**Hand-over after the visit to a workwear and safety-gear distributor**

They supply care homes, farms and warehouses, and want a passive pneumatic back-support suit under their own label. Their users lift patients and crates all day, and also hold a stoop for minutes at a time. They have tried powered suits, and these stay in the cupboard.

What they ask for:

- **Volume:** 2,000 a year in one size to start with.
- **Help:** about 118 N (12 kgf) of pull along the back at the deepest bend, which is 60° in the back and 120° at the hips. This must come without any charging.
- **Holding a stoop** (back 45°, hips 65°): at least a fifth more pull once charged with air. Walking upright must stay free.
- **Charging:** by hand, in under ten seconds, with no more than 150 N of effort. No battery, mains or compressor.
- **Release:** with one finger, at under 10 N, without taking anything off.
- **Safety:** users will overcharge it and will squat with it charged. Neither may burst it or stop them halfway down.
- **Mass:** 1.1 kg at most, with whatever charges it.
- **Thickness:** no more than 25 mm off the back, so that people can sit in a van or on a forklift.
- **Fit:** thighs of 54 to 62 cm.
- **Cold pack:** their standard one, 200 x 85 x 25 mm, goes against the upper back. It doesn't count towards the thickness.

Their fitting data for this size: the back's skin lengthens by 80 mm at 60°, and the seat lies 90 mm behind the hip joint.

Factory cost should come out near 200 dollars. They will compare us with plain elastic harnesses, so every part made specially has to earn its place. Processes and suppliers are ours to choose.

## Design

## What the body asks of the suit

At 120° the seat lengthens by 90 mm x 2.09 rad = 188 mm. With the back's 80 mm, the suit must give 268 mm and then pull 118 N. That is 118 N x 0.09 m = 10.6 N m at the hips. In the stoop the lengths are 60 and 102 mm.

Back and seat pull in series through a waistband that no belt holds. If they are to share the travel as the body does, they need 118/80 = 1.5 N/mm and 118/188 = 0.63 N/mm. Together that makes 0.44 N/mm: 119 N at the deepest bend and 72 N in the stoop.

## Soft or framed, and where the air comes in

| Choice | Taken | Alternative | Why it loses |
|---|---|---|---|
| Carrying the pull | sewn harness with elastics | rigid back bar | over 400 mm of back bent by 60°, the skin bows 51 mm from a straight bar; 25 is allowed |
| More pull in a stoop | air muscles beside the elastics | elastics a fifth stiffer | 142 N at every deep bend, with no way to switch it off |
| Muscles in each leg | two slim ones | one with the same pull | swells to 26 mm upright, 27 with lining and cover |
| Muscle sleeve | gathered | smooth, 228 mm | cannot follow 188 mm of stretch, so it stops a squat |
| Pump | 32 mm bore | 40 mm bore | 0.14 MPa x 1,257 mm² = 176 N by hand |

## The elastic line from shoulder to thigh

Two 40 mm bands run from the yoke to the waistband, and two more from there over the seat to the thighs. Each is tacked over 20 mm at both ends. The back bands have 208 mm free and stretch by 38%. The seat bands have 326 mm free and stretch by 58%. Side bands along the flanks help the back bands and are set by hook and loop.

Uncharged, each shoulder carries up to 59 N. Foam and knit would stretch under it, so a 38 mm webbing stay runs inside the yoke from the bands' anchor to the adjuster loop. Pulling the shoulder straps adds preload. Each strap's tail ends in a hem 3.2 mm thick, which cannot pass the 2 mm left beside the loop in its lock.

## A muscle that is slack upright and still reaches a squat

A muscle is a soft gel tube in a braided sleeve, 228 mm long between its ferrules. The sleeve has 500 mm of yarn, so cos θ = length/500. It pulls p x 308 mm² x (3 cos² θ − 1):

- Upright, at 228 mm, this is below zero, so the muscle is slack and doesn't hinder a step.
- In the stoop, at 330 mm and 1.3 bar, it pulls 12 N.
- In a full squat, at 416 mm and 2 bar, it pulls 66 N. The ends are meant for 200 N, which isn't shown yet: the sleeve's hold in the ferrule has to be pulled that far on first samples.

The sleeve closes on the tube at 500 x cos 27° = 445 mm, which leaves about 30 mm in hand.

Stretched gel thins, from 1 mm to about 0.74 mm in the squat. The ferrule therefore has two swaged beads. One locks the sleeve behind a hard collar. The other leaves 0.8 mm for weave and gel, which together measure 1.24 mm even in the squat, so that the gel stays gripped and tight.

## Air: five strokes in, one finger out

A stroke moves 96 cm³. Five strokes, less some 25 cm³ that stay in the pump's dead space, join about 40 cm³ already in the muscles and tubes. That makes 495 cm³ of air in a swollen volume of 208 cm³, or about 1.4 bar. That takes 113 N by hand, and the check valve's spring adds 0.3 N / 8.9 mm² = 0.34 bar, which makes it 140 N. The pump's plug is a cup that goes over a cone on the left chest pad, a ball check valve holds the air, and the pump comes off.

Drip lines in care homes have Luer tapers, and with a Luer plug the pump could blow air into a patient's vein. The cone is therefore 9 mm wide at its tip, and the cup 9.4 mm at its mouth and 8.8 mm at its floor. A drip line's 4 mm tip and its hub, 7.8 mm over the lugs, lie loose in it. The stepped ends of drain and suction lines could still wedge in the rim, so two 2 mm holes behind it, with three times the area of the plug's bore, let most of the air out. A step of 8.8 to 9.2 mm could still pass the holes and seal as the cone does, so the trial must look for such ends, and cup and cone need another size if it finds one. The cup narrows a little faster than the cone, and so seals at the cone's tip, beyond the holes. Pushed on with 40 N, it holds 40 N x (0.15 − 0.0325)/(0.15 + 0.0325) = 26 N at a friction of 0.15. The air pushes with 11 N at the last stroke, and with 15 N once the relief valve opens. Before release, the plug still has to be tried against the fittings used in care homes, and its seal and hold on the cone tested.

A squat squeezes the muscles from about 50 to 34 cm³ each. From 1.4 bar that would raise the pressure to 2.4 x 208/144 − 1 = 2.5 bar. So a relief valve ends the chain of muscles. Its spring presses with 0.54 N/mm x 3.3 mm = 1.78 N on 8.9 mm² of seat, and opens at 2 bar. It also limits overcharging.

The vent is a cam toggle over a poppet that a 22 N spring shuts. Partway over, the spring presses with about 27 N at a lever of some 3.5 mm, and the finger pushes at 21 mm: about 4.5 N before friction and air pressure.

The 5 x 3 mm feed tube runs behind the left side belt in waves with about 150 mm of slack, because the belt stretches.

## Cuffs that hold without a frame

Each cuff has a padded rear panel, an outer and an inner pad, and elastic from the rear panel to the inner pad. The leg belt takes up 60 mm and the buckle strap 138 mm, so a cuff of 690 mm closes to about 490.

## Materials, processes and what 200 dollars decides

| Pieces | Material | Process | What it asks of the shape |
|---|---|---|---|
| Cover linings, pad backings, side belts, thigh anchors | knit, woven and stretch cloth | steel-rule die | flat outlines |
| Covers and pad faces | knit, twill, synthetic leather | stretched over a form, trimmed | rounded edges, seam allowance |
| Chest, leg and buckle straps, loops | webbing | laser cut and sealed, folded hot | constant width |
| Back and seat elastics | woven elastic | chopped to length | square ends |
| Pad cores | foam sheet | steel-rule die | one thickness |
| Muscle heads and feet | PA6-GF30 | injection moulding | parting in the eye's plane, tapered bores |
| Gel tubes | TPE | extruded, cut | constant section |
| Ferrules | aluminium 5052-H32 | sawn tube, swaged on the muscle | one plain ring as blank |
| Inlet, relief valve, barbs, valve stem and cap | brass C360 | turned | round |
| Pump's plug | brass C360, nickel-plated | turned from hexagon bar, cross-drilled | cup open at its end |
| Vent body and nut | aluminium 6061-T6 | turned, body also milled; anodised | slot for the cam |
| Toggle | zinc | die-cast | parted in its middle |

The cost aim settles two things. The muscle ends are moulded: at 8,000 heads and 8,000 feet a year a mould spreads well, while an eye and a plug, and on the heads two side ports, would need several set-ups from bar. And the pump is a stock item, like the buckles, ladder locks, braid, tube, O-rings, balls and pivot pin. The relief valve shares the inlet's ball, seat and strap.

## Sewing around the air parts

1. Build and swage the muscles, and test them for leaks. Try the relief valve's opening pressure.
2. Sew the yoke, chest pads and cuffs on the flat. Sew the covers to yoke and lumbar panel.
3. Tack the elastics to waistband and thighs, then sew in the chained muscles by their webbing tabs. Glue the lumbar cushions only after that, because they would block the needle.
4. Fit the vent and inlet in the left chest pad. Add the belts, chest pads and side bands, and lay the feed tube.
5. Close the cover at its rim, clear of the air parts. Thread the shoulder straps and hem their tails.

For service, the pump unplugs. Changing a muscle means unpicking the cover's rim seam and freeing the lumbar panel from its glued cushions.

## Check against the brief

| Target | Verdict |
|---|---|
| 118 N at the deepest bend, uncharged | 119 N worked out; to be tested on the bought elastic |
| A fifth more in a stoop | about 95 N against 72 estimated; to be tested |
| Free walking | muscles slack up to 30° at the hip, but the stepping leg's elastic pulls up to 15 N; to be tested |
| Charged in 10 s, up to 150 N | five strokes at one a second, 140 N at the end, which leaves 10 N for the piston's friction and losses in tubes and ports; to be tested, with a softer check spring if they take more |
| Release under 10 N | about 4.5 N; to be tested |
| No burst, no stop in a squat | relief at 2 bar and 30 mm of travel left by calculation; to be tested, with the ends cycled |
| 1.1 kg | about 965 g with the pump, by estimate; to be weighed |
| 25 mm off the back | 21.5 mm at the lumbar panel, nearly 25 with muscles swollen under it; to be tested, as slack muscles may bow, and the cover must then hold them down more firmly |
| Thighs 54 to 62 cm | 49 to 69 cm; met |
| Cold pack | knit pocket 232 x 96 mm, which must stretch by some 40% over the pack's 25 mm; to be tested |
| 200 dollars | not costed, so every piece has to be priced before release; served by the moulded ends, stock pump and shared valve parts |

Weak spots that stay open:

- A charged suit pulls far more than 118 N in a full squat, some 190 N by estimate as the muscles draw the waistband down. If it stays put, the seat pulls 119 N + 4 x 66 N = 383 N. Even that is 383 N x 0.09 m = 34 N m at the hips, against some 400 N x 0.2 m = 80 N m from the leaning trunk, so it shouldn't stop a squat. The pull in a quick squat is still to be measured; if it holds anyone up, the relief valve must open at a lower pressure.

- A longer sleeve would reach further but pull later in the stoop; 500 mm of yarn is the compromise.
- There is no gauge, and the gel loses perhaps 2% of its air an hour. A squat that opens the relief valve leaves 3 x 144/208 − 1 = 1.1 bar upright. How long the extra fifth lasts must be measured, and the distributor asked whether topping up by feel will do.
- The gel's grip in the ferrule depends on its stiffness and on how far the weave gives. First samples need a cycling and leak test.

design.py (build123d, millimetres) builds the pieces and their assembly, and ends with product, the parts list, where each made piece names the folder of its shop programs. Its other words: bodies: what moves as one, the first standing still; joins: how the copies of a body hold; joints: a tree, each at 0 in the pose drawn; after: joints that move first; holds_by: the pair that keeps a setting, or hand, or load; stops: copies that meet at the end of a range; followers: pushed along until they touch; springs: their two ends; cables: drawn only; order: each copy with the way it comes from, and how far; show: about six seconds of the product at work; stands: false if it is held, hung or bolted down; mounted: what a wall, door or bench holds; flexes: a piece that bends as the hinge; slings: cloth or cord fast to two bodies; bends: pressed aside as the other moves; seat: steadied by a rider; in_place: wound, tied or threaded where it sits; yearly: how many are made in a year; spec: the ratings, loads, sizes and flows of such a product. Part 1 of 3:

FILE: design.py
"""Soft back-assist suit, size L: elastic bands and four air muscles in a sewn harness, with its hand pump."""

import functools
import math

from build123d import *


# Pattern coordinates: X to the wearer's right, Y up from the middle of the lumbar panel, Z out from the lining.
# Outlines are corners (x, y) or (x, y, radius); folds are corners of the strip's middle line, (x, z, radius).
WAIST_HEIGHT = 612.2


def symmetric_in_x(half):
    return half + [(-x, *rest) for x, *rest in reversed(half)]


def symmetric_in_y(half):
    return half + [(x, -y, *rest) for x, y, *rest in reversed(half)]


def flipped_x(corners):
    return [(-x, *rest) for x, *rest in reversed(corners)]


def flipped_y(corners):
    return [(x, -y, *rest) for x, y, *rest in reversed(corners)]


# Cloth, foam and tape
KNIT, LEATHER, WEBBING, ELASTIC, FOAM = 0.5, 1, 1, 1.5, 4
BELT, TAB, SPACER, LOOP_TAPE, HOOK_TAPE, CUSHION, THREAD = 2, 2, 2, 1, 0.5, 12, 0.6
PAD = KNIT + FOAM + KNIT
# A pad's face is turned in under its foam, which gives, and is sewn to the backing through that allowance
PAD_EDGE, SEAM_ALLOWANCE = 4, 10
WIDE_WEBBING, NARROW_WEBBING, TAPE, BAND_WIDTH, KEEPER_WIDTH = 38, 25, 15, 40, 22
TWO_PLIES, STITCH_MARGIN = 2.1, 2.5

# The three linings and the facing are lapped and sewn, and lie in one plane
COVER_GAP = 34
CROSS_SEAM, CROSS_SEAM_DIP = 146, 2.5
COVER_RISE, COVER_SHOULDER, COVER_END, COVER_SAG, SEAM_FLANGE = 16, 27, 60, 2.5, 4
COVER_TOP, CROTCH = 245, -312
UPPER_SIDE = [(135, COVER_GAP), (122, 80, 80), (120, 115, 200), (128, 190, 300), (130, 222, 40), (136, COVER_TOP)]
SEAT_SIDE = [(143, -COVER_GAP), (128, -78, 100), (116, -130, 120), (128, -206, 300), (132, -254, 100), (143, -286, 40), (161, -302, 3)]
SEAT_HEM = [(163, -342, 29), (48, -364, 20), (25, -333, 1), (29, -321, 6), (14, CROTCH, 20)]
LINING_MARGIN, LINING_LAP = 3, 10
UPPER_COVER = symmetric_in_x(UPPER_SIDE)
SEAT_COVER = symmetric_in_x([*SEAT_SIDE, *SEAT_HEM])
UPPER_LINING = symmetric_in_x([*[(x + 1, *rest) for x, *rest in UPPER_SIDE[:-1]], (137, COVER_TOP, 10), (139, 308, 5)])
SEAT_LINING = [(-LINING_LAP / 2, COVER_GAP + LINING_LAP), (96, COVER_GAP + LINING_LAP, 5), (96, -10, 5), (114, -22, 5), (146, -22, 3), *[(x + LINING_MARGIN, *rest) for x, *rest in SEAT_SIDE[:-1]],
               (150, -298, 3), (152, -333, 19), (52, -352, 11), (30, -320, 6), SEAT_HEM[-1], (-LINING_LAP / 2, CROTCH)]
HEM_EDGE = [(163, -300, 1), (165, -344, 30), (47, -366, 22), (23, -333, 1)]
HEM_BINDING = [*HEM_EDGE, (32, -326, 1), (52, -354, 11), (154, -335, 19), (152, -300, 1)]
HEM_FACING = symmetric_in_x([(17, -303, 20), (38, -316, 10), (54, -346, 11), (146, -329, 13), (146, -304, 6), (134, -291, 40), (123, -254, 2), (134, -254, 2), (145, -286, 40),
                             *HEM_EDGE, *SEAT_HEM[-2:]])
HEM_STITCH = [(42, -334), (150, -315)]
HEM_BINDING_STITCH = [(154, -302), (156, -337, 21), (51, -356, 13), (31, -329)]

# Anchors, elastics and the pocket for a cold pack of 200 x 85 x 25. Each elastic is bar-tacked over its last 20 mm only. The wearer's back grows
# by 80 mm at 60 degrees, and the seat, 90 mm behind the hip joint, by 188 mm at 120. Back and flank take 1.5 N a mm, seat and empty muscles 0.63,
WAISTBAND = symmetric_in_x([(100, -20, 5), (118, -32, 5), (155, -32, 8), (196, 16, 20), (209, 40, 3), (164, 66, 3), (144, 32, 3), (118, 32, 5), (102, 74, 5)])
LUMBAR_CUSHION_AT, LUMBAR_CUSHION = (100, 21), (36, 18, COVER_RISE - WEBBING)
TUBE_SLOT_AT, TUBE_SLOT = (-124, -4), (34, 14)
SHOULDER_ANCHOR_AT, SHOULDER_ANCHOR_WIDTH, SHOULDER_ANCHOR_DEPTH, SHOULDER_ANCHOR_GAP = 280, 272, 26.5, 2
POCKET = symmetric_in_x([(116, 208, 12), (116, 304, 3)])
THIGH_ANCHOR = [(41, -298, 4), (119, -290, 4), (121, -315, 4), (44, -324, 4)]
BACK_ELASTIC_AT, BACK_ELASTIC_ANGLE, BACK_ELASTIC_LENGTH = (50, 56), 82, 248
SEAT_LINE_AT, SEAT_LINE_ANGLE = (48, 0), -84
SEAT_ELASTIC_START, SEAT_ELASTIC_LENGTH = -50, 366
# The centre strip is in two lengths, with a tab between them, so that one bends and the other twists
SPINE_FOOT, SPINE_JOINT, SPINE_HEAD, SPINE_TAB = 54, 190, 300, (28, 30)
SPINE_ELASTIC_LENGTH = SPINE_JOINT - SPINE_FOOT - 1
BACK_AXIS, HIP_AXIS, HIP_SPAN = 115, -135, 180

# Lumbar panel, yoke and shoulders
LUMBAR = symmetric_in_x([(68, -65, 60), (156, -39, 8), (156, 39, 8), (68, 65, 60)])
LUMBAR_BINDING_AT, LUMBAR_BINDING_LENGTH = 148, 72
YOKE = symmetric_in_x([(66, 216, 80), (155, 236, 10), (160, 322, 300), (162, 426, 12), (101, 431, 10), (85, 335, 38), (30, 310, 100)])
SHOULDER_LOCK_AT, SHOULDER_LOCK_ANGLE = (133, 426), 82
SHOULDER_PATCH = symmetric_in_x([(15, -60, 3), (31, -43, 2), (30, -23, 1), (21, -27, 2)])
SHOULDER_STITCH = [(-19, -42), (19, -42)]
SHOULDER_TAIL, SHOULDER_FOLD, SHOULDER_TWIST, STRAP_LAP = 46, 26, 182, 21
SHOULDER_BOW = {1: 10, -1: -13}
# A stay of webbing carries the pull inside the yoke: from the anchor, up through a slot in the foam, to the adjuster's loop
STAY_FOOT, STAY_SLOT_AT, STAY_HEAD, STAY_SLOT = -150, -108, -8, (WIDE_WEBBING + 16, 14)

# Side belts and chest pads, along the belt from its waist end.
# A chest pad's backing is heavy woven cloth, and the straps are box-stitched through it and the leather
BELT_AT, BELT_ANGLE = (156, 2), {1: 61.5, -1: 58.5}
BELT_END, BAND_END = 180, 158
SIDE_BELT = [(BELT_END, -30, 2), (BELT_END, 30, 2), (28, 30, 2), (-40, -7, 2), (-36, -19, 4), (30, -30, 60)]
SIDE_BAND = [(BAND_END, -BAND_WIDTH / 2), (BAND_END, BAND_WIDTH / 2), (14, BAND_WIDTH / 2), (-26, -3), (-16, -11), (25, -BAND_WIDTH / 2, 60)]
SIDE_KEEPER_AT = 48
CHEST_INNER = [(329, 26, 12), (275, 63, 14), (242, 34, 40), (BELT_END, 31, 6), (BELT_END, -31, 6), (222, -37, 100)]
CHEST_PAD = [*CHEST_INNER, (268, -45, 12), (304, -21, 20)]
CHEST_BACKING = [*CHEST_INNER, (288, -48, 8)]
LOOP_FIELD = [(BAND_END, -30, 2), (218, -33, 20), (254, -24, 6), (257, 13, 6), (207, 30, 20), (BAND_END, 30, 2)]
LOOP_FIELD_STITCH = [(224, -34), (256, -26, 7), (259, 14, 7), (216, 29)]
PULL_TAB = symmetric_in_y([(214, 17, 8), (172, 29, 30), (136, 27, 18)])
TAB_STITCH = [(170, -24), (170, 24)]
HOOK_FIELD = symmetric_in_y([(211, 14, 6), (172, 25, 20), (BAND_END + 2, 25, 3)])
CHEST_STRAP_AT, CHEST_STRAP_ANGLE = {1: (315, 0), -1: (314, 4)}, {1: -29, -1: -16}
CHEST_STRAP_REACH, CHEST_STRAP_TAIL, CHEST_SOCKET_REACH, STRAP_HEM = 144, 68, 17, 8
SHOULDER_STRAP_AT, CHEST_STRAP_LAP = (300, 46), 18
BOX_STITCHES = [((297, 36), -34, 32, 8), ((306, 5), 63, 21, 8)]

THIGH_PANEL = [(46, -250, 8), (124, -250, 8), (140, -290, 40), (227, -356, 8), (227, -409, 10), (126, -412, 40), (60, -456, 80), (23, -468, 6), (32, -350, 60), (44, -326, 40)]
TIP_PATCH = [(190, -330, 1), (226, -357, 6), (226, -408, 8), (181, -410, 1), (190, -398, 6)]
TIP_STITCHES = [[(193, -336), (193, -361)], [(191, -401), (186, -407.5), (222, -406)]]
CUFF_LOCK = {1: (226, -379, -1), -1: (236, -392, -5)}
# The leg belt is sewn down over the first 57 mm of its root, under its tail. It takes up 60 mm and the buckle strap 138: a cuff of 690 closes to 490
LEG_BELT_ROOT, LEG_BELT_STEP, LEG_BELT_TAIL = 140, (-42, -54), 150
THIGH_KEEPER_AT, THIGH_KEEPER_ANGLE = (110, -379), 102
CUFF_ELASTIC_AT, CUFF_ELASTIC_ANGLE, CUFF_ELASTIC_LENGTH, CUFF_LINING_WIDTH = (124, -399), 20, 146, 62
OUTER_PAD = symmetric_in_y([(143, 18, 30), (127, 50, 14), (28, 50, 10), (7, 14, 12)])
OUTER_PATCH = symmetric_in_x([(49, 27, 1), (49, 75, 1), (20, 56, 2)])
OUTER_SOCKET_AT = 76
INNER_PAD_POSE = {1: (-162, -494, 201), -1: (-152, -523, 203)}
INNER_PAD_START = -52
INNER_PAD = symmetric_in_y([(112, 14, 40), (99, 48, 14), (INNER_PAD_START, 48, 12)])
INNER_PAD_GATHERS, PAD_GATHER_SPAN, PAD_GATHER_D, PAD_GATHER_RISE = (-27, -14, -1, 15, 28), (-44, -34), 8, 1
INNER_PATCH = symmetric_in_x([(36, -28, 8), (47, -44, 1), (47, 27, 1), (22, 0, 2)])
INNER_PLUG_AT, BUCKLE_STRAP_LAP, BUCKLE_STRAP_TAIL = 153, 22, 49
BAND_BINDING = (14, 96)
RIGHT_BAND = [(46, -346), (30, -353), (3, -385, 60), (-70, -420, 200), (-148, -440, 2), (-114, -528, 2), (-11, -484, 200), (24, -464), (46, -455)]
LEFT_BAND = [(-46, -346), (-30, -350), (3, -385, 60), (88, -444, 100), (143, -464, 2), (106, -551, 2), (88, -544, 20), (-11, -485, 40), (-24, -464), (-46, -455)]

# Ladder lock for 38 mm webbing and side-release buckle for 25 mm webbing. A strap passes once round its bar
EYE_FAR, EYE_NEAR, EYE_FOOT, EYE_HEIGHT, EYE_RADIUS = 4.5, -3.5, -7.5, 6.5, 2
LOCK_EYE, LOCK_HEIGHT, BUCKLE_HEIGHT, SLOT_PLAY = 5.5, 8, 9, 1.5
LOCK_FRAME = symmetric_in_y([(26, 9, 30), (20, 25, 5), (-22, 25, 6), (-25, 8, 50)])
LOCK_WINDOW = symmetric_in_y([(13.5, 19.75, 0.5), (-18, 19.75, 2), (-20.5, 7, 40)])
SOCKET_BODY = symmetric_in_y([(35, 8, 2), (39, 14, 1), (45, 15, 1), (45, 21.5, 2), (35, 21.5, 1), (33, 11, 4), (24, 13, 10), (11, 21.5, 14), (-10, 18, 5), (-12.5, 6, 30)])
PLUG_BASE = symmetric_in_y([(16, 7, 2), (10, 14, 1), (10, 19, 2), (-9, 19, 7), (-12.5, 7, 30)])
PLUG_ARM = [(9, 13.5), (21, 14, 6), (26, 11.5, 5), (32, 14, 4), (36, 11, 0.8), (38, 14.5, 1.5), (29, 20, 10), (21, 19.5, 0.5), (21, 16.5, 0.5), (9, 16.5)]
BUCKLE_FACET = [(13.5, BUCKLE_HEIGHT), (23, BUCKLE_HEIGHT - 2.5), (23, BUCKLE_HEIGHT + 1), (13.5, BUCKLE_HEIGHT + 1)]
ADJUSTER_LOOP_LENGTH, SOCKET_LOOP_LENGTH = 35, 35

# Air muscles, two to a leg, 228 mm long between their ferrules. The bladder is styrene (SEBS) gel of 10 Shore A, shear modulus 0.1 MPa, which swells
# from 0.2 bar and loses 2% of its air an hour; it is listed as TPE
# The sleeve is gathered on it, and is long enough to stand clear of the bladder in a full squat. Its angle is as it lies smooth on the bladder,
# and its yarn counts between the ferrules. Filled with five strokes, the muscles pull in a stoop and are slack upright
MUSCLE_OFFSET, MUSCLE_START, MUSCLE_LENGTH = 28, 6, 260
BLADDER_D, BLADDER_WALL, BRAID_WALL, GATHER_D, GATHER_SPAN = 9, 1, 0.5, 15, 220
BRAID_ANGLE, BRAID_YARN = 27, 500
# Along each end from its flange: a groove, a hard collar, and barbs for the bladder. The sleeve passes over the collar, and the ferrule is swaged
# into the groove behind it, which locks both. A second bead, between the barbs, pinches the bladder through the sleeve thinner than
# a full squat draws it, so that it stays in and stays tight. The mouth stays wide
MUSCLE_FLANGE, PLUG_GROOVE, PLUG_COLLAR, FERRULE_LENGTH = 2, 3, 5.5, 16
MUSCLE_PLUG = [(0, -2.2), (3.5, -2.2), (5, -MUSCLE_FLANGE), (5, -0.1), (3.5, 0), (3.5, PLUG_GROOVE), (BLADDER_D / 2, PLUG_GROOVE + 0.3, 0.3), (BLADDER_D / 2, PLUG_COLLAR - 0.1),
               (3.5, PLUG_COLLAR), (3.5, 7), (3.8, 7.2), (3.5, 9), (3.5, 11.8), (3.8, 12), (3.2, 15, 0.5), (0, 15)]
SEAL_START, SEAL_END, SEAL_RAMP, BRAID_DIP = 9.5, 11, 1, 0.4
BRAID_END = [(3.5, 0), (3.5, PLUG_GROOVE - 0.6), (BLADDER_D / 2, PLUG_GROOVE + 0.3), (BLADDER_D / 2, SEAL_START - SEAL_RAMP),
             (BLADDER_D / 2 - BRAID_DIP, SEAL_START), (BLADDER_D / 2 - BRAID_DIP, SEAL_END), (BLADDER_D / 2, SEAL_END + SEAL_RAMP)]
FERRULE_D, FERRULE_WALL, LOCK_BEAD, SEAL_BEAD = 12, 0.7, 3.85, 4.3
FERRULE_LAND = FERRULE_D / 2 - FERRULE_WALL
FERRULE_BORE = [(4, 0), (4, 0.8), (LOCK_BEAD, 1.2), (LOCK_BEAD, PLUG_GROOVE - 0.8), (FERRULE_LAND, PLUG_GROOVE + 0.6), (FERRULE_LAND, SEAL_START - SEAL_RAMP),
                (SEAL_BEAD, SEAL_START), (SEAL_BEAD, SEAL_END), (FERRULE_LAND, SEAL_END + SEAL_RAMP), (FERRULE_LAND, FERRULE_LENGTH)]
MUSCLE_PORT, HEAD_BAR, FOOT_BAR = -6, -22.5, -16
MUSCLE_EYE_WIDTH, MUSCLE_EYE_THICKNESS, MUSCLE_BAR, MUSCLE_SLOT = 26, 5, 5, 3
MUSCLE_HUB_D, PORT_SHOULDER = 8, 5
PORT_BORE = [(0, 0), (0.62, 0), (0.75, 12), (0, 12)]
HEAD_BORE = [(0, -7.5), (1.4, -7.5), (1.9, 15), (0, 15)]
FOOT_BORE = [(0, 0.5), (1.6, 0.5), (1.9, 15), (0, 15)]
ANCHOR_TAB_LENGTH = 34

# Polyurethane tube 5 x 3, with 150 mm of slack in a sleeve behind the left belt. The barbs' shanks are sealed in with retaining compound
TUBE_D, TUBE_BORE, TUBE_BEND, TUBE_LEVEL = 5, 3, 12, -4.5
WAVE_START, WAVE_PITCH, WAVE_REACH, WAVE_END = 167, 25, 21, (45, 27)
TUBE_WAVES = [(BELT_END, -WAVE_REACH), *((WAVE_START - k * WAVE_PITCH, across * (-1) ** k * WAVE_REACH) for k in range(4) for across in (-1, 1)),
              (WAVE_START - 4 * WAVE_PITCH, -WAVE_REACH), (WAVE_START - 4 * WAVE_PITCH, WAVE_END[1]), WAVE_END]
TUBE_SLEEVE_AT, TUBE_SLEEVE_LENGTH, TUBE_SLEEVE_DEPTH = 127, 106, 8.9
BARB_LENGTH, BARB_RIDGE, BARB_RIDGE_D, BARB_TIP_D, AIR_BORE = 7, 3.5, 3.6, 2.8, 1.6
GLUE_PLAY = 0.05
BARB_SHANK_D, BARB_SHANK, BARB_FLANGE_D, BARB_FLANGE = 4, 3.5, 6, 1

# The pump's plug is a cup that wedges on the inlet's cone. Both are too wide for the Luer tapers of drip lines. The cup narrows faster than the cone,
# so that it seals at the cone's tip, and holes behind its rim let the air out if anything else wedges there
CONE_TAPER, CONE_TIP_D, CONE_LENGTH = 0.06, 9, 9
CUP_TAPER, CUP_MOUTH_D, CUP_VENT_D, CUP_VENT = 0.065, 9.4, 2, 2.2

# Inlet with its ball check valve, at the edge of the left chest pad. A strap holds its waist between two flanges. The tail screws in, and its nose, in which
# the ball runs, clamps the soft seat against the floor of the bore, so that the seat stays put and seals the thread too
INLET_AT, INLET_ANGLE = (224, 38), 103
INLET_COLLAR_D, INLET_COLLAR, INLET_D, INLET_LENGTH = 11, 3, 12, 18.5
INLET_NOSE = INLET_COLLAR + CONE_LENGTH
INLET_WAIST_D, INLET_WAIST_START, INLET_STRAP_WIDTH = 7, 1.7, 8
THROAT_D, CHECK_SEAT, SEAT_SQUEEZE = 3.5, -10.9, 0.3
FINE_PITCH, THREAD_RELIEF = 0.75, 1.2
TAIL_THREAD, TAIL_THREAD_LENGTH, TAIL_TAPPED, TAIL_RELIEF_D, TAIL_NOSE_D, TAIL_FLANGE, CAGE_D, CAGE_FLOOR = 8, 4, 5.4, 6.8, 7, 1.8, 4.8, 1
CHECK_RING, CHECK_BALL, CHECK_BALL_AT, CHECK_LIFT = (3, 2), 4, -13.35, 1
CHECK_BORE = TAIL_THREAD - FINE_PITCH
TAIL_SHANK = INLET_LENGTH + CHECK_SEAT - CHECK_RING[1] + SEAT_SQUEEZE
CHECK_SPRING = {"wire": 0.3, "outer": 3.9, "active_coils": 5, "free_length": 6, "fitted_length": 5}
CHECK_SPRING_FOOT = -INLET_LENGTH - CAGE_FLOOR

# Relief valve at the end of the muscles' chain, strapped to the waistband under the lumbar panel. It has the inlet's seat, ball, cage and strap,
# and a stronger spring, which opens at 2 bar once the cap is screwed home. The air leaves through the cap
RELIEF_AT, RELIEF_ANGLE = (106, 0), 158
RELIEF_SPRING = {**CHECK_SPRING, "wire": 0.35, "outer": 4, "free_length": 8.3}

# Vent valve: a greased cam toggle over a sprung poppet. Shut, the cam stands clear, so that the spring's 22 N all bear on the seal.
# The cam's corner lifts the poppet 0.6 mm past the open rest: it takes 4.5 N at the tip to open and 3.2 N to shut, and snaps over
VALVE_AT, VALVE_CLEARANCE_D = (280, 2), 19
VALVE_D, VALVE_DEPTH, VALVE_THREAD, VALVE_RELIEF_D, VALVE_RELIEF, VALVE_NECK = 16, 16, 12, 10.8, 1.8, 4.8
VALVE_HEAD_D, VALVE_TOP, CAM_SLOT, CAM_SLOT_RADIUS, CAM_SLOT_FLOOR = 11, 9.1, (4.4, 9), 1.5, 2.9
STEM_BORE, VALVE_SEAT = 5, -3.2
# The cap is turned in by a pin driver, with thread sealant
CAP_THREAD, CAP_LENGTH, CAP_TAPPED, CAP_RELIEF_D, CAP_HEAD_D, CAP_HEAD, CAP_CUP_D, CAP_CUP = 10, 3.6, 4.8, 8.8, 13, 1, 7.2, 1.6
CAP_PIN_D, CAP_PIN_DEPTH, CAP_PIN_SPAN = 1.6, 1.5, 5.6
CHAMBER_D = CAP_THREAD - FINE_PITCH
# The pivot pin is pressed 2.8 mm into each cheek of the slot
VALVE_PORT, VENT_AT, VENT_D, PIVOT, PIN_D, PIN_LENGTH = -9, -1.6, 1.5, 7.3, 2, 10
# The seal lies deep in its groove, so that the stem's land draws it off the seat against the air
STEM_D, STEM_GROOVE_D, STEM_NECK_D, STEM_NECK = 4.92, 4.2, 3.2, (-2.9, 0)
STEM_HEAD_D, STEM_HEAD, STEM_SPIGOT_D, STEM_FOOT = 7.4, (-5.3, -4.4), 4.8, -7.5
STEM_RING = (4, 1.5)
VALVE_SPRING = {"wire": 0.9, "outer": 6.9, "active_coils": 4, "free_length": 12, "fitted_length": 8.7}
VALVE_SPRING_FOOT = CAP_LENGTH - CAP_CUP - VALVE_DEPTH
# The nut clamps the pad's face and is set with thread locker
NUT_D, NUT_HEIGHT = 15, 4
TOGGLE_SWING, CAM_LOW, CAM_HIGH, CAM_CORNER, CAM_GAP, CAM_WIDTH = 45, 2.4, 3.5, 0.3, 0.15, 4
TOGGLE_NECK, TOGGLE_LENGTH, TOGGLE_WIDTH, TOGGLE_BORE = 2.8, 21, 5.5, 2.15
VALVE_CUSHION = [(238, 37, 2), (266, 43, 8), (284, 34, 8), (298, 12, 8), (297, -29, 6), (262, -42, 2), (258, -32, 2), (280, -31, 8), (289, -17, 8), (291, 13, 8), (242, 12, 4)]
INLET_CUSHION = [(184, -16, 3), (214, -16, 3), (208, 32, 3), (184, 29, 3)]
VALVE_COVER = [(184, 29, 4), (266, 43, 8), (284, 34, 8), (298, 12, 8), (297, -29, 6), (262, -42, 8), (240, -32, 20), (184, -30, 4)]

PUMP_AT, PUMP_DEPTH, STROKE = (-415, -264), 18.5, 120
RIB_DIAMETERS = (45, 45, 45, 45, 44.5, 43.5, 42, 40.5, 38.5, 38, 38.5, 41.5, 44)
RIB_PITCH, RIB_ROOT, RIB_TIP, GRIP_CORE_D, GRIP_END, GRIP_BOSS_D = 6.25, 3.4, 2.4, 31, 82, 18
GRIP_HOLLOW = [(0, 0), (13.7, 0), (12.3, 76, 1), (9.3, 76, 1), (9, 62), (0, 62)]
ROD_D, ROD_WALL, ROD_START, ROD_END, ROD_STOP_D, ROD_STOP_LENGTH, PISTON_D, PISTON_LENGTH = 14, 2, 64, 282, 18, 4, 31.9, 4
ROD_SOCKET = [(0, ROD_START), (ROD_D / 2, ROD_START), (ROD_D / 2, GRIP_END), (0, GRIP_END)]
BARREL_D, BARREL_WALL, BARREL_END = 36, 2, 294
COLLAR_FLOOR, COLLAR_HEIGHT, INTAKE_D, INTAKE_CIRCLE = 2.5, 15.5, 2.5, 23
COLLAR = [(ROD_D / 2 + 0.2, 0), (21.9, 0, 1), (22.2, COLLAR_HEIGHT, 0.5), (BARREL_D / 2, COLLAR_HEIGHT), (BARREL_D / 2, COLLAR_FLOOR), (ROD_D / 2 + 0.2, COLLAR_FLOOR)]
NOSE_D, NOSE_END, ADAPTOR_D, ADAPTOR_HEIGHT, HOSE_DEPTH = 19, 306, 18, 1.5, 6
PLUG_AT, PLUG_ANGLE = (-353, 142), 27
PLUG_BODY_D, PLUG_BODY, PLUG_HEX, PLUG_FLOOR = 10, 4, 13, 2
HOSE_COLLAR_D, HOSE_COLLAR = 11.5, 5

# Levels of the layers, out from the lining
ANCHOR_TOP = KNIT + WEBBING
MUSCLE_LEVEL = KNIT + GATHER_D / 2
LUMBAR_LEVEL = KNIT + COVER_RISE
YOKE_LEVEL = ANCHOR_TOP + SHOULDER_ANCHOR_GAP + WEBBING
YOKE_TOP = YOKE_LEVEL + PAD
BELT_TOP = ANCHOR_TOP + BELT
CHEST_LEVEL = BELT_TOP - KNIT - FOAM - WEBBING
VALVE_LEVEL = BELT_TOP - KNIT
INLET_LEVEL = CHEST_LEVEL - INLET_D / 2
BAND_ROOT = -PAD - ELASTIC
INNER_BAND_LEVEL = {1: 1, -1: -9.5}


def eye(lower, upper):
    """Webbing round a buckle's bar: the lengths of its lower and its upper ply."""
    middle = WEBBING / 2
    return [(-lower, middle), (EYE_FAR, middle, EYE_RADIUS), (EYE_FAR, EYE_HEIGHT, EYE_RADIUS), (EYE_NEAR, EYE_HEIGHT, EYE_RADIUS),
            (EYE_FOOT, TWO_PLIES - middle, EYE_RADIUS), (-upper, TWO_PLIES - middle)]


def hemmed(folds):
    """A strap with the end of its tail turned under twice."""
    (end, top), ply = folds[-1], TWO_PLIES - WEBBING
    outer, inner = end + WEBBING / 2, end + STRAP_HEM - WEBBING / 2
    return [*folds[:-1], (outer, top, ply), (outer, top - 2 * ply, ply), (inner, top - 2 * ply, ply / 2), (inner, top - ply, ply / 2), (outer + ply, top - ply)]


def bridge(start, end, span, rise):
    """Leather that steps over a strap and is sewn down on both sides of it."""
    low, high, ramp = LEATHER / 2, LEATHER / 2 + rise, 2 + rise
    return [(start, low), (-span / 2 - ramp, low, 2), (-span / 2, high, 2), (span / 2, high, 2), (span / 2 + ramp, low, 2), (end, low)]


def ramp(start, first, second, end, rise):
    """An inner thigh band that passes in front of the other, or behind it."""
    return [(start, ELASTIC / 2), (first, ELASTIC / 2, 30), (second, ELASTIC / 2 + rise, 30), (end, ELASTIC / 2 + rise)]


ADJUSTER_LOOP_FOLDS = eye(ADJUSTER_LOOP_LENGTH, ADJUSTER_LOOP_LENGTH)
SOCKET_LOOP_FOLDS = eye(SOCKET_LOOP_LENGTH, SOCKET_LOOP_LENGTH)
# A shoulder strap is hemmed and bar-tacked once it is threaded: the hem stops it in its ladder lock when the assist is released
SHOULDER_STRAP_FOLDS = hemmed(eye(3 - EYE_FOOT, SHOULDER_TAIL))
CHEST_STRAP_FOLDS = eye(CHEST_STRAP_REACH + CHEST_STRAP_LAP, CHEST_STRAP_TAIL)
BUCKLE_STRAP_FOLDS = eye(INNER_PLUG_AT + BUCKLE_STRAP_LAP, BUCKLE_STRAP_TAIL)
LEG_BELT_FOLDS = [(-LEG_BELT_ROOT, WEBBING / 2 - LEATHER), (LEG_BELT_STEP[1], WEBBING / 2 - LEATHER, 10), (LEG_BELT_STEP[0], WEBBING / 2, 10), *eye(0, 0)[1:-1],
                  (LEG_BELT_STEP[0], TWO_PLIES - WEBBING / 2, 10), (LEG_BELT_STEP[1], TWO_PLIES - WEBBING / 2 - LEATHER, 10), (-LEG_BELT_TAIL, TWO_PLIES - WEBBING / 2 - LEATHER)]
ANCHOR_FOLD = (SHOULDER_ANCHOR_GAP + WEBBING) / 2
SHOULDER_ANCHOR_FOLDS = symmetric_in_y([(0, -ANCHOR_FOLD), (SHOULDER_ANCHOR_DEPTH, -ANCHOR_FOLD, ANCHOR_FOLD)])
STAY_FOLDS = [(STAY_FOOT, WEBBING / 2), (STAY_SLOT_AT - 5, WEBBING / 2, 5), (STAY_SLOT_AT + 5, FOAM - WEBBING / 2, 5), (STAY_HEAD, FOAM - WEBBING / 2)]
TAB_LOW, TAB_HIGH = (MUSCLE_LEVEL - ANCHOR_TOP + side * (MUSCLE_EYE_THICKNESS + WEBBING) / 2 for side in (-1, 1))
ANCHOR_TAB_FOLDS = [(-ANCHOR_TAB_LENGTH, 0.5), (-10, 0.5, 2), (-3.5, TAB_LOW, 2), (3, TAB_LOW, 1.5), (3, TAB_HIGH, 1.5), (-3.5, TAB_HIGH, 2), (-12, 1.6, 2), (-ANCHOR_TAB_LENGTH, 1.6)]
TUBE_SLEEVE_FOLDS = symmetric_in_x([(30, KNIT / 2), (26.5, KNIT / 2, 1.5), (24.5, TUBE_SLEEVE_DEPTH, 1.5)])
SHOULDER_PATCH_FOLDS = bridge(-33, 33, WIDE_WEBBING + 2, TWO_PLIES)
OUTER_PATCH_FOLDS = bridge(-51, 51, WIDE_WEBBING + 2, TWO_PLIES)
INNER_PATCH_FOLDS = bridge(-49, 49, NARROW_WEBBING + 2, WEBBING)
SIDE_KEEPER_FOLDS = symmetric_in_x([(14, 0), (31.5, 0, 2), (31.5, BELT_TOP + ELASTIC + LEATHER / 2, 2)])
THIGH_KEEPER_FOLDS = bridge(-32, 28.5, 44, TWO_PLIES)
LUMBAR_BINDING_HEIGHT = LUMBAR_LEVEL - BELT_TOP - ELASTIC
LUMBAR_BINDING_FOLDS = [(0, 0.5), (13, 0.5, 3.5), (13, LUMBAR_BINDING_HEIGHT - 0.5, 3.5), (0, LUMBAR_BINDING_HEIGHT - 0.5)]
INLET_STRAP_SPAN = (INLET_WAIST_D + WEBBING) / 2
INLET_STRAP_RISE = INLET_D / 2 + INLET_STRAP_SPAN
INLET_STRAP_FOLDS = [(-12, 0.5), (-INLET_STRAP_SPAN, 0.5, 1.5), (-INLET_STRAP_SPAN, INLET_STRAP_RISE, INLET_STRAP_SPAN),
                     (INLET_STRAP_SPAN, INLET_STRAP_RISE, INLET_STRAP_SPAN), (INLET_STRAP_SPAN, 0.5, 1.5), (12, 0.5)]
RIGHT_BAND_FOLDS = ramp(-150, -14, 17, 48, BAND_ROOT - INNER_BAND_LEVEL[1])
LEFT_BAND_FOLDS = ramp(-48, -20, 10, 145, INNER_BAND_LEVEL[-1] - BAND_ROOT)


# ---------------------------------------------------------------- outlines and frames

def corner(before, here, after):
    """A corner's place, the ways into and out of it, its turn to the left in radians, and its radius."""
    place = Vector(*here[:2])
    way_in, way_out = (place - Vector(*before[:2])).normalized(), (Vector(*after[:2]) - place).normalized()
    return place, way_in, way_out, math.atan2(way_in.cross(way_out).Z, way_in.dot(way_out)), here[2] if len(here) > 2 else 0


def all_round(corners):
    return [corner(corners[k - 1], here, corners[(k + 1) % len(corners)]) for k, here in enumerate(corners)]


def outline(corners):
    """The face inside a list of corners, each rounded by its radius."""
    arcs = []
    for place, way_in, way_out, turn, radius in all_round(corners):
        reach = radius * math.tan(abs(turn) / 2)
        arcs.append((place - way_in * reach, place + way_out * reach, way_in))
    with BuildSketch() as sketch:
        with BuildLine():
            for k, (start, end, way_in) in enumerate(arcs):
                if (start - arcs[k - 1][1]).length > 1e-6:
                    Line(arcs[k - 1][1], start)
                if (end - start).length > 1e-6:
                    TangentArc(start, end, tangent=way_in)
        make_face()
    return sketch.sketch


def stepped_left(place, way_in, way_out, turn, radius, by):
    spot = place + Vector(0, 0, 1).cross(way_in + way_out).normalized() * (by / math.cos(turn / 2))
    return spot.X, spot.Y, max(radius - by * math.copysign(1, turn), 0) if radius else 0


def inset(corners, by):
    """The corners of the outline that runs a distance inside another."""
    turns = all_round(corners)
    return [stepped_left(*c, by * math.copysign(1, sum(t[3] for t in turns))) for c in turns]


def plies(folds, thickness):
    """The section of a strip, from its middle line."""
    def beyond(end, inner):
        return 2 * end[0] - inner[0], 2 * end[1] - inner[1]
    line = [beyond(folds[0], folds[1]), *folds, beyond(folds[-1], folds[-2])]
    turns = [corner(*line[k:k + 3]) for k in range(len(folds))]
    return [stepped_left(*c, -thickness / 2) for c in turns] + [stepped_left(*c, thickness / 2) for c in reversed(turns)]


def rectangle(length, width):
    return [(0, -width / 2), (length, -width / 2), (length, width / 2), (0, width / 2)]


def frame(side, x, y, angle=0):
    """A place in the pattern on the right side (1), or its match on the left (-1)."""
    return Pos(side * x, y) * Rot(Z=angle if side > 0 else 180 - angle)


def sided(side, level, thickness):
    """A flat piece at its level; the left one is the right one turned over."""
    return Pos(Z=level) if side > 0 else Pos(Z=level + thickness) * Rot(X=180)


def spot(place, x=0, y=0, z=0):
    return (place * Pos(x, y, z)).position


def way(place, x=0, y=0, z=0):
    return spot(place, x, y, z) - spot(place)


SIDES = (1, -1)
SUIT = Location(Plane(origin=(0, 0, WAIST_HEIGHT), x_dir=(1, 0, 0), z_dir=(0, -1, 0)))
HALF = {s: frame(s, 0, 0) for s in SIDES}
SIDE = {s: frame(s, *BELT_AT, BELT_ANGLE[s]) for s in SIDES}
SHOULDER = {s: frame(s, *SHOULDER_LOCK_AT, SHOULDER_LOCK_ANGLE) * Pos(Z=YOKE_TOP) for s in SIDES}
STAY_SLOTS = [frame(s, *SHOULDER_LOCK_AT, SHOULDER_LOCK_ANGLE) * Pos(STAY_SLOT_AT) * Rot(Z=90) for s in SIDES]
CHEST_STRAP = {s: SIDE[s] * Pos(CHEST_STRAP_AT[s][0], s * CHEST_STRAP_AT[s][1]) * Rot(Z=s * CHEST_STRAP_ANGLE[s]) for s in SIDES}
SEAT = {s: frame(s, *SEAT_LINE_AT, SEAT_LINE_ANGLE) for s in SIDES}
CUFF = {s: frame(s, *CUFF_LOCK[s]) * Pos(Z=LEATHER) for s in SIDES}
INNER = {s: frame(s, *INNER_PAD_POSE[s]) * Pos(Z=INNER_BAND_LEVEL[s] + ELASTIC + PAD) for s in SIDES}
MUSCLES = [SEAT[s] * Pos(MUSCLE_START, s * out * MUSCLE_OFFSET, MUSCLE_LEVEL) for s in SIDES for out in (1, -1)]
VALVE = SIDE[-1] * Pos(*VALVE_AT, VALVE_LEVEL)
INLET_FOOT = SIDE[-1] * Pos(*INLET_AT) * Rot(Z=INLET_ANGLE)
INLET = INLET_FOOT * Pos(Z=INLET_LEVEL) * Rot(Y=90)
RELIEF_FOOT = Pos(*RELIEF_AT, ANCHOR_TOP) * Rot(Z=RELIEF_ANGLE)
RELIEF = RELIEF_FOOT * Pos(Z=INLET_D / 2) * Rot(Y=90)
PUMP = Pos(*PUMP_AT, PUMP_DEPTH) * Rot(X=-90)
PLUG = Pos(*PLUG_AT, PUMP_DEPTH) * Rot(Z=PLUG_ANGLE) * Rot(Y=90)
PORTS = [Pos(MUSCLE_PORT) * Rot(X=turn) for turn in (-90, 90)]
ALONG, ACROSS, BACKWARD = Rot(Y=90), Rot(Z=-90), Rot(Z=180)


# ---------------------------------------------------------------- kinds of piece

def cut_piece(corners, thickness, hole=None):
    """A flat piece; hole is (place, diameter)."""
    with BuildPart() as piece:
        extrude(outline(corners), thickness, dir=(0, 0, 1))
        if hole:
            with Locations(hole[0]):
                Hole(hole[1] / 2)
    return piece.part


def folded_strip(folds, width, thickness=WEBBING):
    with BuildPart() as strip:
        extrude(Plane.XZ * outline(plies(folds, thickness)), width / 2, both=True)
    return strip.part


def folded_piece(corners, folds, thickness):
    with BuildPart() as piece:
        extrude(Plane.XZ * outline(plies(folds, thickness)), max(abs(c[1]) for c in corners) + 1, both=True)
        extrude(outline(corners), 20, both=True, mode=Mode.INTERSECT)
    return piece.part


def pad_block(corners, under=0, gathers=()):
    """The shape of a pad above its backing, or of the room under its face; gathers are the places across it of ridges in the cloth."""
    with BuildPart() as block:
        extrude(outline(inset(corners, under)), FOAM + KNIT - under, dir=(0, 0, 1))
        fillet(block.edges().group_by(Axis.Z)[-1], PAD_EDGE - under)
        for across in gathers:
            add(pad_gather(across, PAD_GATHER_D / 2 - under))
    return block.part


def pad_gather(across, radius):
    start, end = PAD_GATHER_SPAN
    middle = Vector(0, across, FOAM + KNIT + PAD_GATHER_RISE - PAD_GATHER_D / 2)
    with BuildPart() as ridge:
        with BuildSketch(Plane(origin=middle, x_dir=(1, 0, 0), z_dir=(0, 0, 1))):
            SlotCenterPoint(((start + end) / 2, 0), (end, 0), 2 * radius)
            split(bisect_by=Plane.XZ)
        revolve(axis=Axis(middle, (1, 0, 0)))
        split(bisect_by=Plane.XY.offset(FOAM - 1))
    return ridge.part


def pad_room(corners, gathers=()):
    """What a face is wrapped round: the foam, and under it the opening inside the seam allowance."""
    block = pad_block(corners, KNIT, gathers)
    with BuildPart() as room:
        add(block)
        split(bisect_by=Plane.XY.offset(KNIT))
        extrude(outline(inset(corners, SEAM_ALLOWANCE)), KNIT, dir=(0, 0, 1))
    return room.part


def pad_face(corners, hole=None, gathers=()):
    """Cloth drawn over a pad's foam core, with its seam allowance turned in."""
    outside, room = pad_block(corners, 0, gathers), pad_room(corners, gathers)
    with BuildPart() as face:
        add(outside)
        fillet(face.faces().sort_by(Axis.Z)[0].edges(), KNIT - 0.05)
        add(room, mode=Mode.SUBTRACT)
        if hole:
            with Locations(hole[0]):
                Hole(hole[1] / 2)
    return face.part


def core_outline(corners):
    return inset(corners, PAD_EDGE)


def turned(profile, hollow=None):
    """A round piece from its corners (radius, z), less the corners of its hollow."""
    with BuildPart() as piece:
        revolve(Plane.XZ * outline(profile), Axis.Z)
        if hollow:
            revolve(Plane.XZ * outline(hollow), Axis.Z, mode=Mode.SUBTRACT)
    return piece.part


def sleeve(outer_d, inner_d, length):
    with BuildPart() as piece:
        with BuildSketch():
            Circle(outer_d / 2)
            Circle(inner_d / 2, mode=Mode.SUBTRACT)
        extrude(amount=length)
    return piece.part


def air_tube(path):
    with BuildPart() as tube:
        with BuildSketch(Plane(origin=path @ 0, z_dir=path % 0)):
            Circle(TUBE_D / 2)
            Circle(TUBE_BORE / 2, mode=Mode.SUBTRACT)
        sweep(path=path)
    return tube.part


def o_ring(bore, cord):
    with BuildPart() as ring:
        Torus((bore + cord) / 2, cord / 2)
    return ring.part


def coil(spring):
    return sleeve(spring["outer"], spring["outer"] - 2 * spring["wire"], spring["fitted_length"])


def barb(root, toward=1):
    """The corners (radius, z) of a hose barb, from its root to its tip."""
    return [(TUBE_BORE / 2, root), (TUBE_BORE / 2, root + toward * BARB_RIDGE), (BARB_RIDGE_D / 2, root + toward * BARB_RIDGE),
            (BARB_TIP_D / 2, root + toward * BARB_LENGTH)]


# ---------------------------------------------------------------- cover and lining

def width_at(side, y):
    """How far out a side seam lies at a height."""
    points = sorted((c[1], c[0]) for c in side)
    (y0, x0), (y1, x1) = next(pair for pair in zip(points, points[1:]) if y <= pair[1][0] or pair[1] == points[-1])
    return x0 + (x1 - x0) * (y - y0) / (y1 - y0)


def rounding(share):
    return 1 - max(1 - share, 0) ** 2.5


def easing(share):
    share = min(max(share, 0), 1)
    return share * share * (3 - 2 * share)


def upper_rise(x, y, half):
    """Full height under the lumbar panel, just clear of the elastics under the yoke, drawn in at the cross seam."""
    low = YOKE_LEVEL - 2 * KNIT
    height = low + (COVER_RISE - KNIT - low) * easing((216 - y) / (216 - 65))
    height -= CROSS_SEAM_DIP * (1 - rounding(abs(y - CROSS_SEAM) / 20))
    return height * rounding((half - abs(x)) / COVER_SHOULDER)

def seat_rise(x, y, half):
    """The knit rests on the muscles and sags between them, and comes down to the lining at the crotch and at the hem's stitches."""
    middle = SEAT_LINE_AT[0] + y / math.tan(math.radians(SEAT_LINE_ANGLE))
    ridges = sum(math.exp(-((at * x - middle - out * MUSCLE_OFFSET) / 18) ** 2) for out in (1, -1) for at in SIDES)
    sag = COVER_SAG * easing((-65 - y) / 60) * (1 - ridges)
    hem = width_at([(y, x) for x, y in HEM_STITCH], abs(x))
    end = 2 + CROTCH + (hem - CROTCH) * easing((abs(x) - 20) / 28)
    return (COVER_RISE - KNIT - sag) * (rounding((half - abs(x)) / COVER_SHOULDER) + rounding((y - end) / COVER_END) - 1)


def cushion(side, rise, start, end):
    """The room under a cover panel, lofted through sections from one height to another."""
    rows, sections = round(abs(end - start) / 12), []
    for k in range(rows + 1):
        y = start + (end - start) * k / rows
        half = sum(width_at(side, y + step) for step in (-12, 0, 12)) / 3 - SEAM_FLANGE
        crown = [(x, y, rise(x, y, half)) for x in ((half + 2) * i / 22 for i in range(-22, 23))]
        base = [crown[-1], (crown[-1][0], y, -60), (crown[0][0], y, -60), crown[0]]
        sections.append(Face(Wire([Edge.make_spline(crown, parameters=list(range(len(crown)))), *Wire.make_polygon(base, close=False).edges()])))
    with BuildPart() as room:
        loft(sections)
    return room.part


@functools.cache
def upper_room():
    return [cushion(UPPER_SIDE, upper_rise, COVER_GAP - 6, CROSS_SEAM), cushion(UPPER_SIDE, upper_rise, CROSS_SEAM, COVER_TOP + 6)]


@functools.cache
def seat_room():
    return [cushion(SEAT_SIDE[:-1], seat_rise, HEM_STITCH[0][1] - 2, 6 - COVER_GAP)]


def cover_panel(corners, rooms):
    """Knit stretched over a room, with a flat flange for its seams."""
    with BuildPart() as panel:
        with Locations((0, 0, KNIT)):
            add(rooms)
        extrude(outline(corners), 2 * COVER_RISE, dir=(0, 0, 1), mode=Mode.INTERSECT)
        extrude(outline(corners), KNIT, dir=(0, 0, 1))
        add(rooms, mode=Mode.SUBTRACT)
    return panel.part


def make_upper_cover():
    return cover_panel(UPPER_COVER, upper_room())


def make_seat_cover():
    return cover_panel(SEAT_COVER, seat_room())


def make_upper_lining():
    return cut_piece(UPPER_LINING, KNIT)


def make_seat_lining():
    return cut_piece(SEAT_LINING, KNIT)


def make_hem_binding():
    return cut_piece(HEM_BINDING, WEBBING)


def make_hem_facing():
    return cut_piece(HEM_FACING, KNIT)


def make_cold_pack_pocket():
    return cut_piece(POCKET, KNIT)


# ---------------------------------------------------------------- anchors and elastics

def make_waistband():
    with BuildPart() as band:
        extrude(outline(WAISTBAND), WEBBING, dir=(0, 0, 1))
        with BuildSketch():
            with Locations(TUBE_SLOT_AT):
                SlotOverall(*TUBE_SLOT)
        extrude(amount=WEBBING, mode=Mode.SUBTRACT)
    return band.part


def make_shoulder_anchor():
    """Folded over the ends of the back's elastics."""
    return folded_strip(SHOULDER_ANCHOR_FOLDS, SHOULDER_ANCHOR_WIDTH)


def make_thigh_anchor():
    return cut_piece(THIGH_ANCHOR, WEBBING)


def make_back_elastic():
    return cut_piece(rectangle(BACK_ELASTIC_LENGTH, BAND_WIDTH), ELASTIC)


def make_seat_elastic():
    return cut_piece(rectangle(SEAT_ELASTIC_LENGTH, BAND_WIDTH), ELASTIC)


def make_spine_elastic():
    return cut_piece(rectangle(SPINE_ELASTIC_LENGTH, NARROW_WEBBING), WEBBING)


def make_upper_spine_elastic():
    return cut_piece(rectangle(SPINE_HEAD - SPINE_JOINT, NARROW_WEBBING), WEBBING)


def make_spine_tab():
    return cut_piece(rectangle(*SPINE_TAB), WEBBING)


# ---------------------------------------------------------------- lumbar panel, yoke and shoulders

def make_lumbar_face():
    return pad_face(LUMBAR)


def make_lumbar_core():
    return cut_piece(core_outline(LUMBAR), FOAM)


def make_lumbar_backing():
    return cut_piece(LUMBAR, KNIT)


def make_lumbar_cushion():
    return cut_piece(rectangle(*LUMBAR_CUSHION[:2]), LUMBAR_CUSHION[2])


def make_lumbar_binding():
    return folded_strip(LUMBAR_BINDING_FOLDS, LUMBAR_BINDING_LENGTH)


def make_yoke_face():
    return pad_face(YOKE)


def make_yoke_core():
    with BuildPart() as core:
        extrude(outline(core_outline(YOKE)), FOAM, dir=(0, 0, 1))
        with BuildSketch():
            with Locations(*STAY_SLOTS):
                SlotOverall(*STAY_SLOT)
        extrude(amount=FOAM, mode=Mode.SUBTRACT)
    return core.part


def make_yoke_stay():
    return folded_strip(STAY_FOLDS, WIDE_WEBBING)


def make_yoke_backing():
    return cut_piece(YOKE, KNIT)


def make_shoulder_patch():
    return folded_piece(SHOULDER_PATCH, SHOULDER_PATCH_FOLDS, LEATHER)


def make_adjuster_loop():
    return folded_strip(ADJUSTER_LOOP_FOLDS, WIDE_WEBBING)


def shoulder_strap(side):
    """From its tail round the ladder lock, folded back behind the yoke, and with half a twist to the chest pad."""
    lock, half = SHOULDER[side], WIDE_WEBBING / 2
    fold = spot(lock, SHOULDER_FOLD, 0, WEBBING / 2)
    pad = spot(SIDE[side], SHOULDER_STRAP_AT[0], side * SHOULDER_STRAP_AT[1], CHEST_LEVEL - WEBBING / 2)
    behind, radius = Vector(fold.X, fold.Y, pad.Z), (fold.Z - pad.Z) / 2
    up, down = way(lock, 1), (pad - behind).normalized()
    crease = (up + down).normalized()
    crease_half = half / crease.cross(up).length
    threaded = folded_strip(SHOULDER_STRAP_FOLDS, WIDE_WEBBING).moved(lock * Pos(LOCK_EYE) * BACKWARD)

    def section(middle, along, twist=0):
        return Plane(origin=middle, x_dir=Vector(0, 0, 1).cross(along), z_dir=along) * Rot(Z=twist) * Face.make_rect(WIDE_WEBBING, WEBBING)

    def leg(middle, far, along):
        across = Vector(0, 0, 1).cross(along) * half
        across *= math.copysign(1, across.dot(crease))
        corners = [middle - crease * crease_half, middle + crease * crease_half, far + across, far - across]
        return Face(Wire.make_polygon(corners)).translate((0, 0, -WEBBING / 2))

    def twisted(share):
        bow = Vector(0, 0, side).cross(down) * (SHOULDER_BOW[side] * math.sin(math.pi * share) ** 2)
        return section(twist_start + down * ((SHOULDER_TWIST - 3) * share) + bow, down, side * 180 * share)

    twist_start = pad - down * SHOULDER_TWIST
    with BuildPart() as strap:
        add(threaded)
        extrude(leg(fold, spot(lock, LOCK_EYE - EYE_FOOT + 2, 0, WEBBING / 2), up), WEBBING, dir=(0, 0, 1))
        with BuildSketch(Plane(origin=(fold + behind) / 2, x_dir=(up - down).normalized(), z_dir=crease)):
            Circle(radius + WEBBING / 2)
            Circle(radius - WEBBING / 2, mode=Mode.SUBTRACT)
            split(bisect_by=Plane.YZ)
        extrude(amount=crease_half, both=True)
        extrude(leg(behind, twist_start, down), WEBBING, dir=(0, 0, 1))
        loft([twisted(k / 12) for k in range(13)])
        extrude(section(pad - down * 3, down), 3 + STRAP_LAP, dir=down)
    return strap.part


def make_right_shoulder_strap():
    return shoulder_strap(1)


def make_left_shoulder_strap():
    return shoulder_strap(-1)


# ---------------------------------------------------------------- side belts and chest pads

def make_side_belt():
    return cut_piece(SIDE_BELT, BELT)


def make_side_band():
    return cut_piece(SIDE_BAND, ELASTIC)


def make_side_keeper():
    return folded_strip(SIDE_KEEPER_FOLDS, KEEPER_WIDTH, LEATHER)


def make_loop_field():
    return cut_piece(LOOP_FIELD, LOOP_TAPE)


def make_hook_tape():
    return cut_piece(HOOK_FIELD, HOOK_TAPE)


def make_pull_tab():
    return cut_piece(PULL_TAB, TAB)


def make_right_chest_face():
    return pad_face(CHEST_PAD)


def make_left_chest_face():
    return pad_face(flipped_y(CHEST_PAD), (VALVE_AT, VALVE_THREAD))


def make_right_chest_core():
    return cut_piece(core_outline(CHEST_PAD), FOAM)


def make_left_chest_core():
    return cut_piece(core_outline(flipped_y(CHEST_PAD)), FOAM, (VALVE_AT, VALVE_CLEARANCE_D))


def make_right_chest_backing():
    return cut_piece(CHEST_BACKING, WEBBING)


def make_left_chest_backing():
    return cut_piece(flipped_y(CHEST_BACKING), WEBBING, (VALVE_AT, VALVE_CLEARANCE_D))


def make_chest_strap():
    return folded_strip(CHEST_STRAP_FOLDS, NARROW_WEBBING)


def make_socket_loop():
    return folded_strip(SOCKET_LOOP_FOLDS, NARROW_WEBBING)


def make_valve_cushion():
    return cut_piece(VALVE_CUSHION, CUSHION)


def make_inlet_cushion():
    return cut_piece(INLET_CUSHION, CUSHION)


def make_valve_cover():
    return cut_piece(VALVE_COVER, SPACER)


def make_inlet_strap():
    return folded_strip(INLET_STRAP_FOLDS, INLET_STRAP_WIDTH)


# ---------------------------------------------------------------- thigh cuffs

def make_right_thigh_face():
    return pad_face(THIGH_PANEL)


def make_left_thigh_face():
    return pad_face(flipped_x(THIGH_PANEL))


def make_thigh_core():
    return cut_piece(core_outline(THIGH_PANEL), FOAM)


def make_thigh_backing():
    return cut_piece(THIGH_PANEL, KNIT)


def make_tip_patch():
    return cut_piece(TIP_PATCH, LEATHER)


def make_leg_belt():
    return folded_strip(LEG_BELT_FOLDS, WIDE_WEBBING)


def make_thigh_keeper():
    return folded_strip(THIGH_KEEPER_FOLDS, KEEPER_WIDTH, LEATHER)


def make_cuff_elastic():
    return cut_piece(rectangle(CUFF_ELASTIC_LENGTH, BAND_WIDTH), ELASTIC)


def make_cuff_lining():
    return cut_piece(rectangle(CUFF_ELASTIC_LENGTH, CUFF_LINING_WIDTH), KNIT)


def make_outer_pad_face():
    return pad_face(OUTER_PAD)


def make_outer_pad_core():
    return cut_piece(core_outline(OUTER_PAD), FOAM)


def make_outer_pad_backing():
    return cut_piece(OUTER_PAD, KNIT)


def make_outer_patch():
    return folded_piece(OUTER_PATCH, OUTER_PATCH_FOLDS, LEATHER)


def make_right_inner_band():
    return folded_piece(RIGHT_BAND, RIGHT_BAND_FOLDS, ELASTIC)


def make_left_inner_band():
    return folded_piece(LEFT_BAND, LEFT_BAND_FOLDS, ELASTIC)


def make_band_binding():
    return cut_piece(rectangle(*BAND_BINDING), ELASTIC)


def make_inner_pad_face():
    return pad_face(INNER_PAD, gathers=INNER_PAD_GATHERS)


def make_inner_pad_core():
    return cut_piece(core_outline(INNER_PAD), FOAM)


def make_inner_pad_backing():
    return cut_piece(INNER_PAD, KNIT)


def make_inner_patch():
    return folded_piece(INNER_PATCH, INNER_PATCH_FOLDS, LEATHER)


def make_buckle_strap():
    return folded_strip(BUCKLE_STRAP_FOLDS, NARROW_WEBBING)


# ---------------------------------------------------------------- ladder lock and buckle

def webbing_bar(width):
    radius, top = EYE_RADIUS - WEBBING / 2, EYE_HEIGHT - WEBBING / 2
    near, far = EYE_NEAR + WEBBING / 2, EYE_FAR - WEBBING / 2
    with BuildPart() as bar:
        extrude(Plane.XZ * outline([(near, WEBBING, radius), (far, WEBBING, radius), (far, top, radius), (near, top, radius)]), width / 2 + 2, both=True)
    return bar.part


def buckle_half(corners):
    """The frame of a buckle half, with its bar and the ways for the webbing."""
    slot, bar = NARROW_WEBBING + SLOT_PLAY, webbing_bar(NARROW_WEBBING)
    with BuildPart() as half:
        extrude(outline(corners), BUCKLE_HEIGHT, dir=(0, 0, 1))
        fillet(half.edges().group_by(Axis.Z)[-1], 0.9)
        for facet in (BUCKLE_FACET, flipped_x(BUCKLE_FACET)):
            extrude(Plane.YZ * outline(facet), 50, both=True, mode=Mode.SUBTRACT)
        with Locations((EYE_FOOT - 0.5, 0, 0)):
            Box(EYE_FAR - EYE_FOOT + 2.5, slot, BUCKLE_HEIGHT, align=(Align.MIN, Align.CENTER, Align.MIN), mode=Mode.SUBTRACT)
        Box(20, slot, TWO_PLIES, align=(Align.MAX, Align.CENTER, Align.MIN), mode=Mode.SUBTRACT)
        add(bar)
    return half.part


def make_ladder_lock():
    bar = webbing_bar(WIDE_WEBBING)
    with BuildPart() as lock:
        extrude(outline(LOCK_FRAME), LOCK_HEIGHT, dir=(0, 0, 1))
        fillet(lock.edges().group_by(Axis.Z)[-1], 2)
        with BuildPart(mode=Mode.PRIVATE) as thumb:
            with Locations((31, 0, LOCK_HEIGHT + 17)):
                Sphere(24)
        add(thumb.part, mode=Mode.SUBTRACT)
        extrude(outline(LOCK_WINDOW), LOCK_HEIGHT, dir=(0, 0, 1), mode=Mode.SUBTRACT)
        Box(60, WIDE_WEBBING + SLOT_PLAY, TWO_PLIES, align=(Align.CENTER, Align.CENTER, Align.MIN), mode=Mode.SUBTRACT)
        with Locations(Pos(-LOCK_EYE), Pos(LOCK_EYE) * BACKWARD):
            add(bar)
    return lock.part


def make_buckle_socket():
    body = buckle_half(SOCKET_BODY)
    with BuildPart() as socket:
        add(body)
        with Locations((12, 0, BUCKLE_HEIGHT / 2)):
            Box(40, 35, 5.6, align=(Align.MIN, Align.CENTER, Align.CENTER), mode=Mode.SUBTRACT)
    return socket.part


def make_buckle_plug():
    base = buckle_half(PLUG_BASE)
    with BuildPart() as plug:
        add(base)
        for arm in (PLUG_ARM, flipped_y(PLUG_ARM), symmetric_in_y([(31, 1), (33, 3.5), (31, 3.5), (12, 3)])):
            extrude(Pos(Z=BUCKLE_HEIGHT / 2) * outline(arm), 2.5, both=True)
    return plug.part


# ---------------------------------------------------------------- air muscles and tubes

def muscle_eye(bar):
    """The flat eye for the anchor tab, with its bar at x = bar."""
    start = bar - MUSCLE_BAR / 2
    slot = bar + (MUSCLE_BAR + MUSCLE_SLOT) / 2
    corners = symmetric_in_y([(slot + 10.5, 2.5), (slot + 7, 6, 2), (slot + 7, MUSCLE_EYE_WIDTH / 2, 3), (start, MUSCLE_EYE_WIDTH / 2, 3)])
    with BuildPart() as plate:
        extrude(outline(corners), MUSCLE_EYE_THICKNESS / 2, both=True)
        with BuildSketch():
            with Locations((slot, 0)):
                RectangleRounded(MUSCLE_SLOT, TAPE + 1, 0.5)
        extrude(amount=MUSCLE_EYE_THICKNESS, both=True, mode=Mode.SUBTRACT)
        fillet([e for e in plate.edges().filter_by(Axis.Y) if abs(e.center().X - bar - MUSCLE_BAR / 2) < 0.1], 1)
    return plate.part
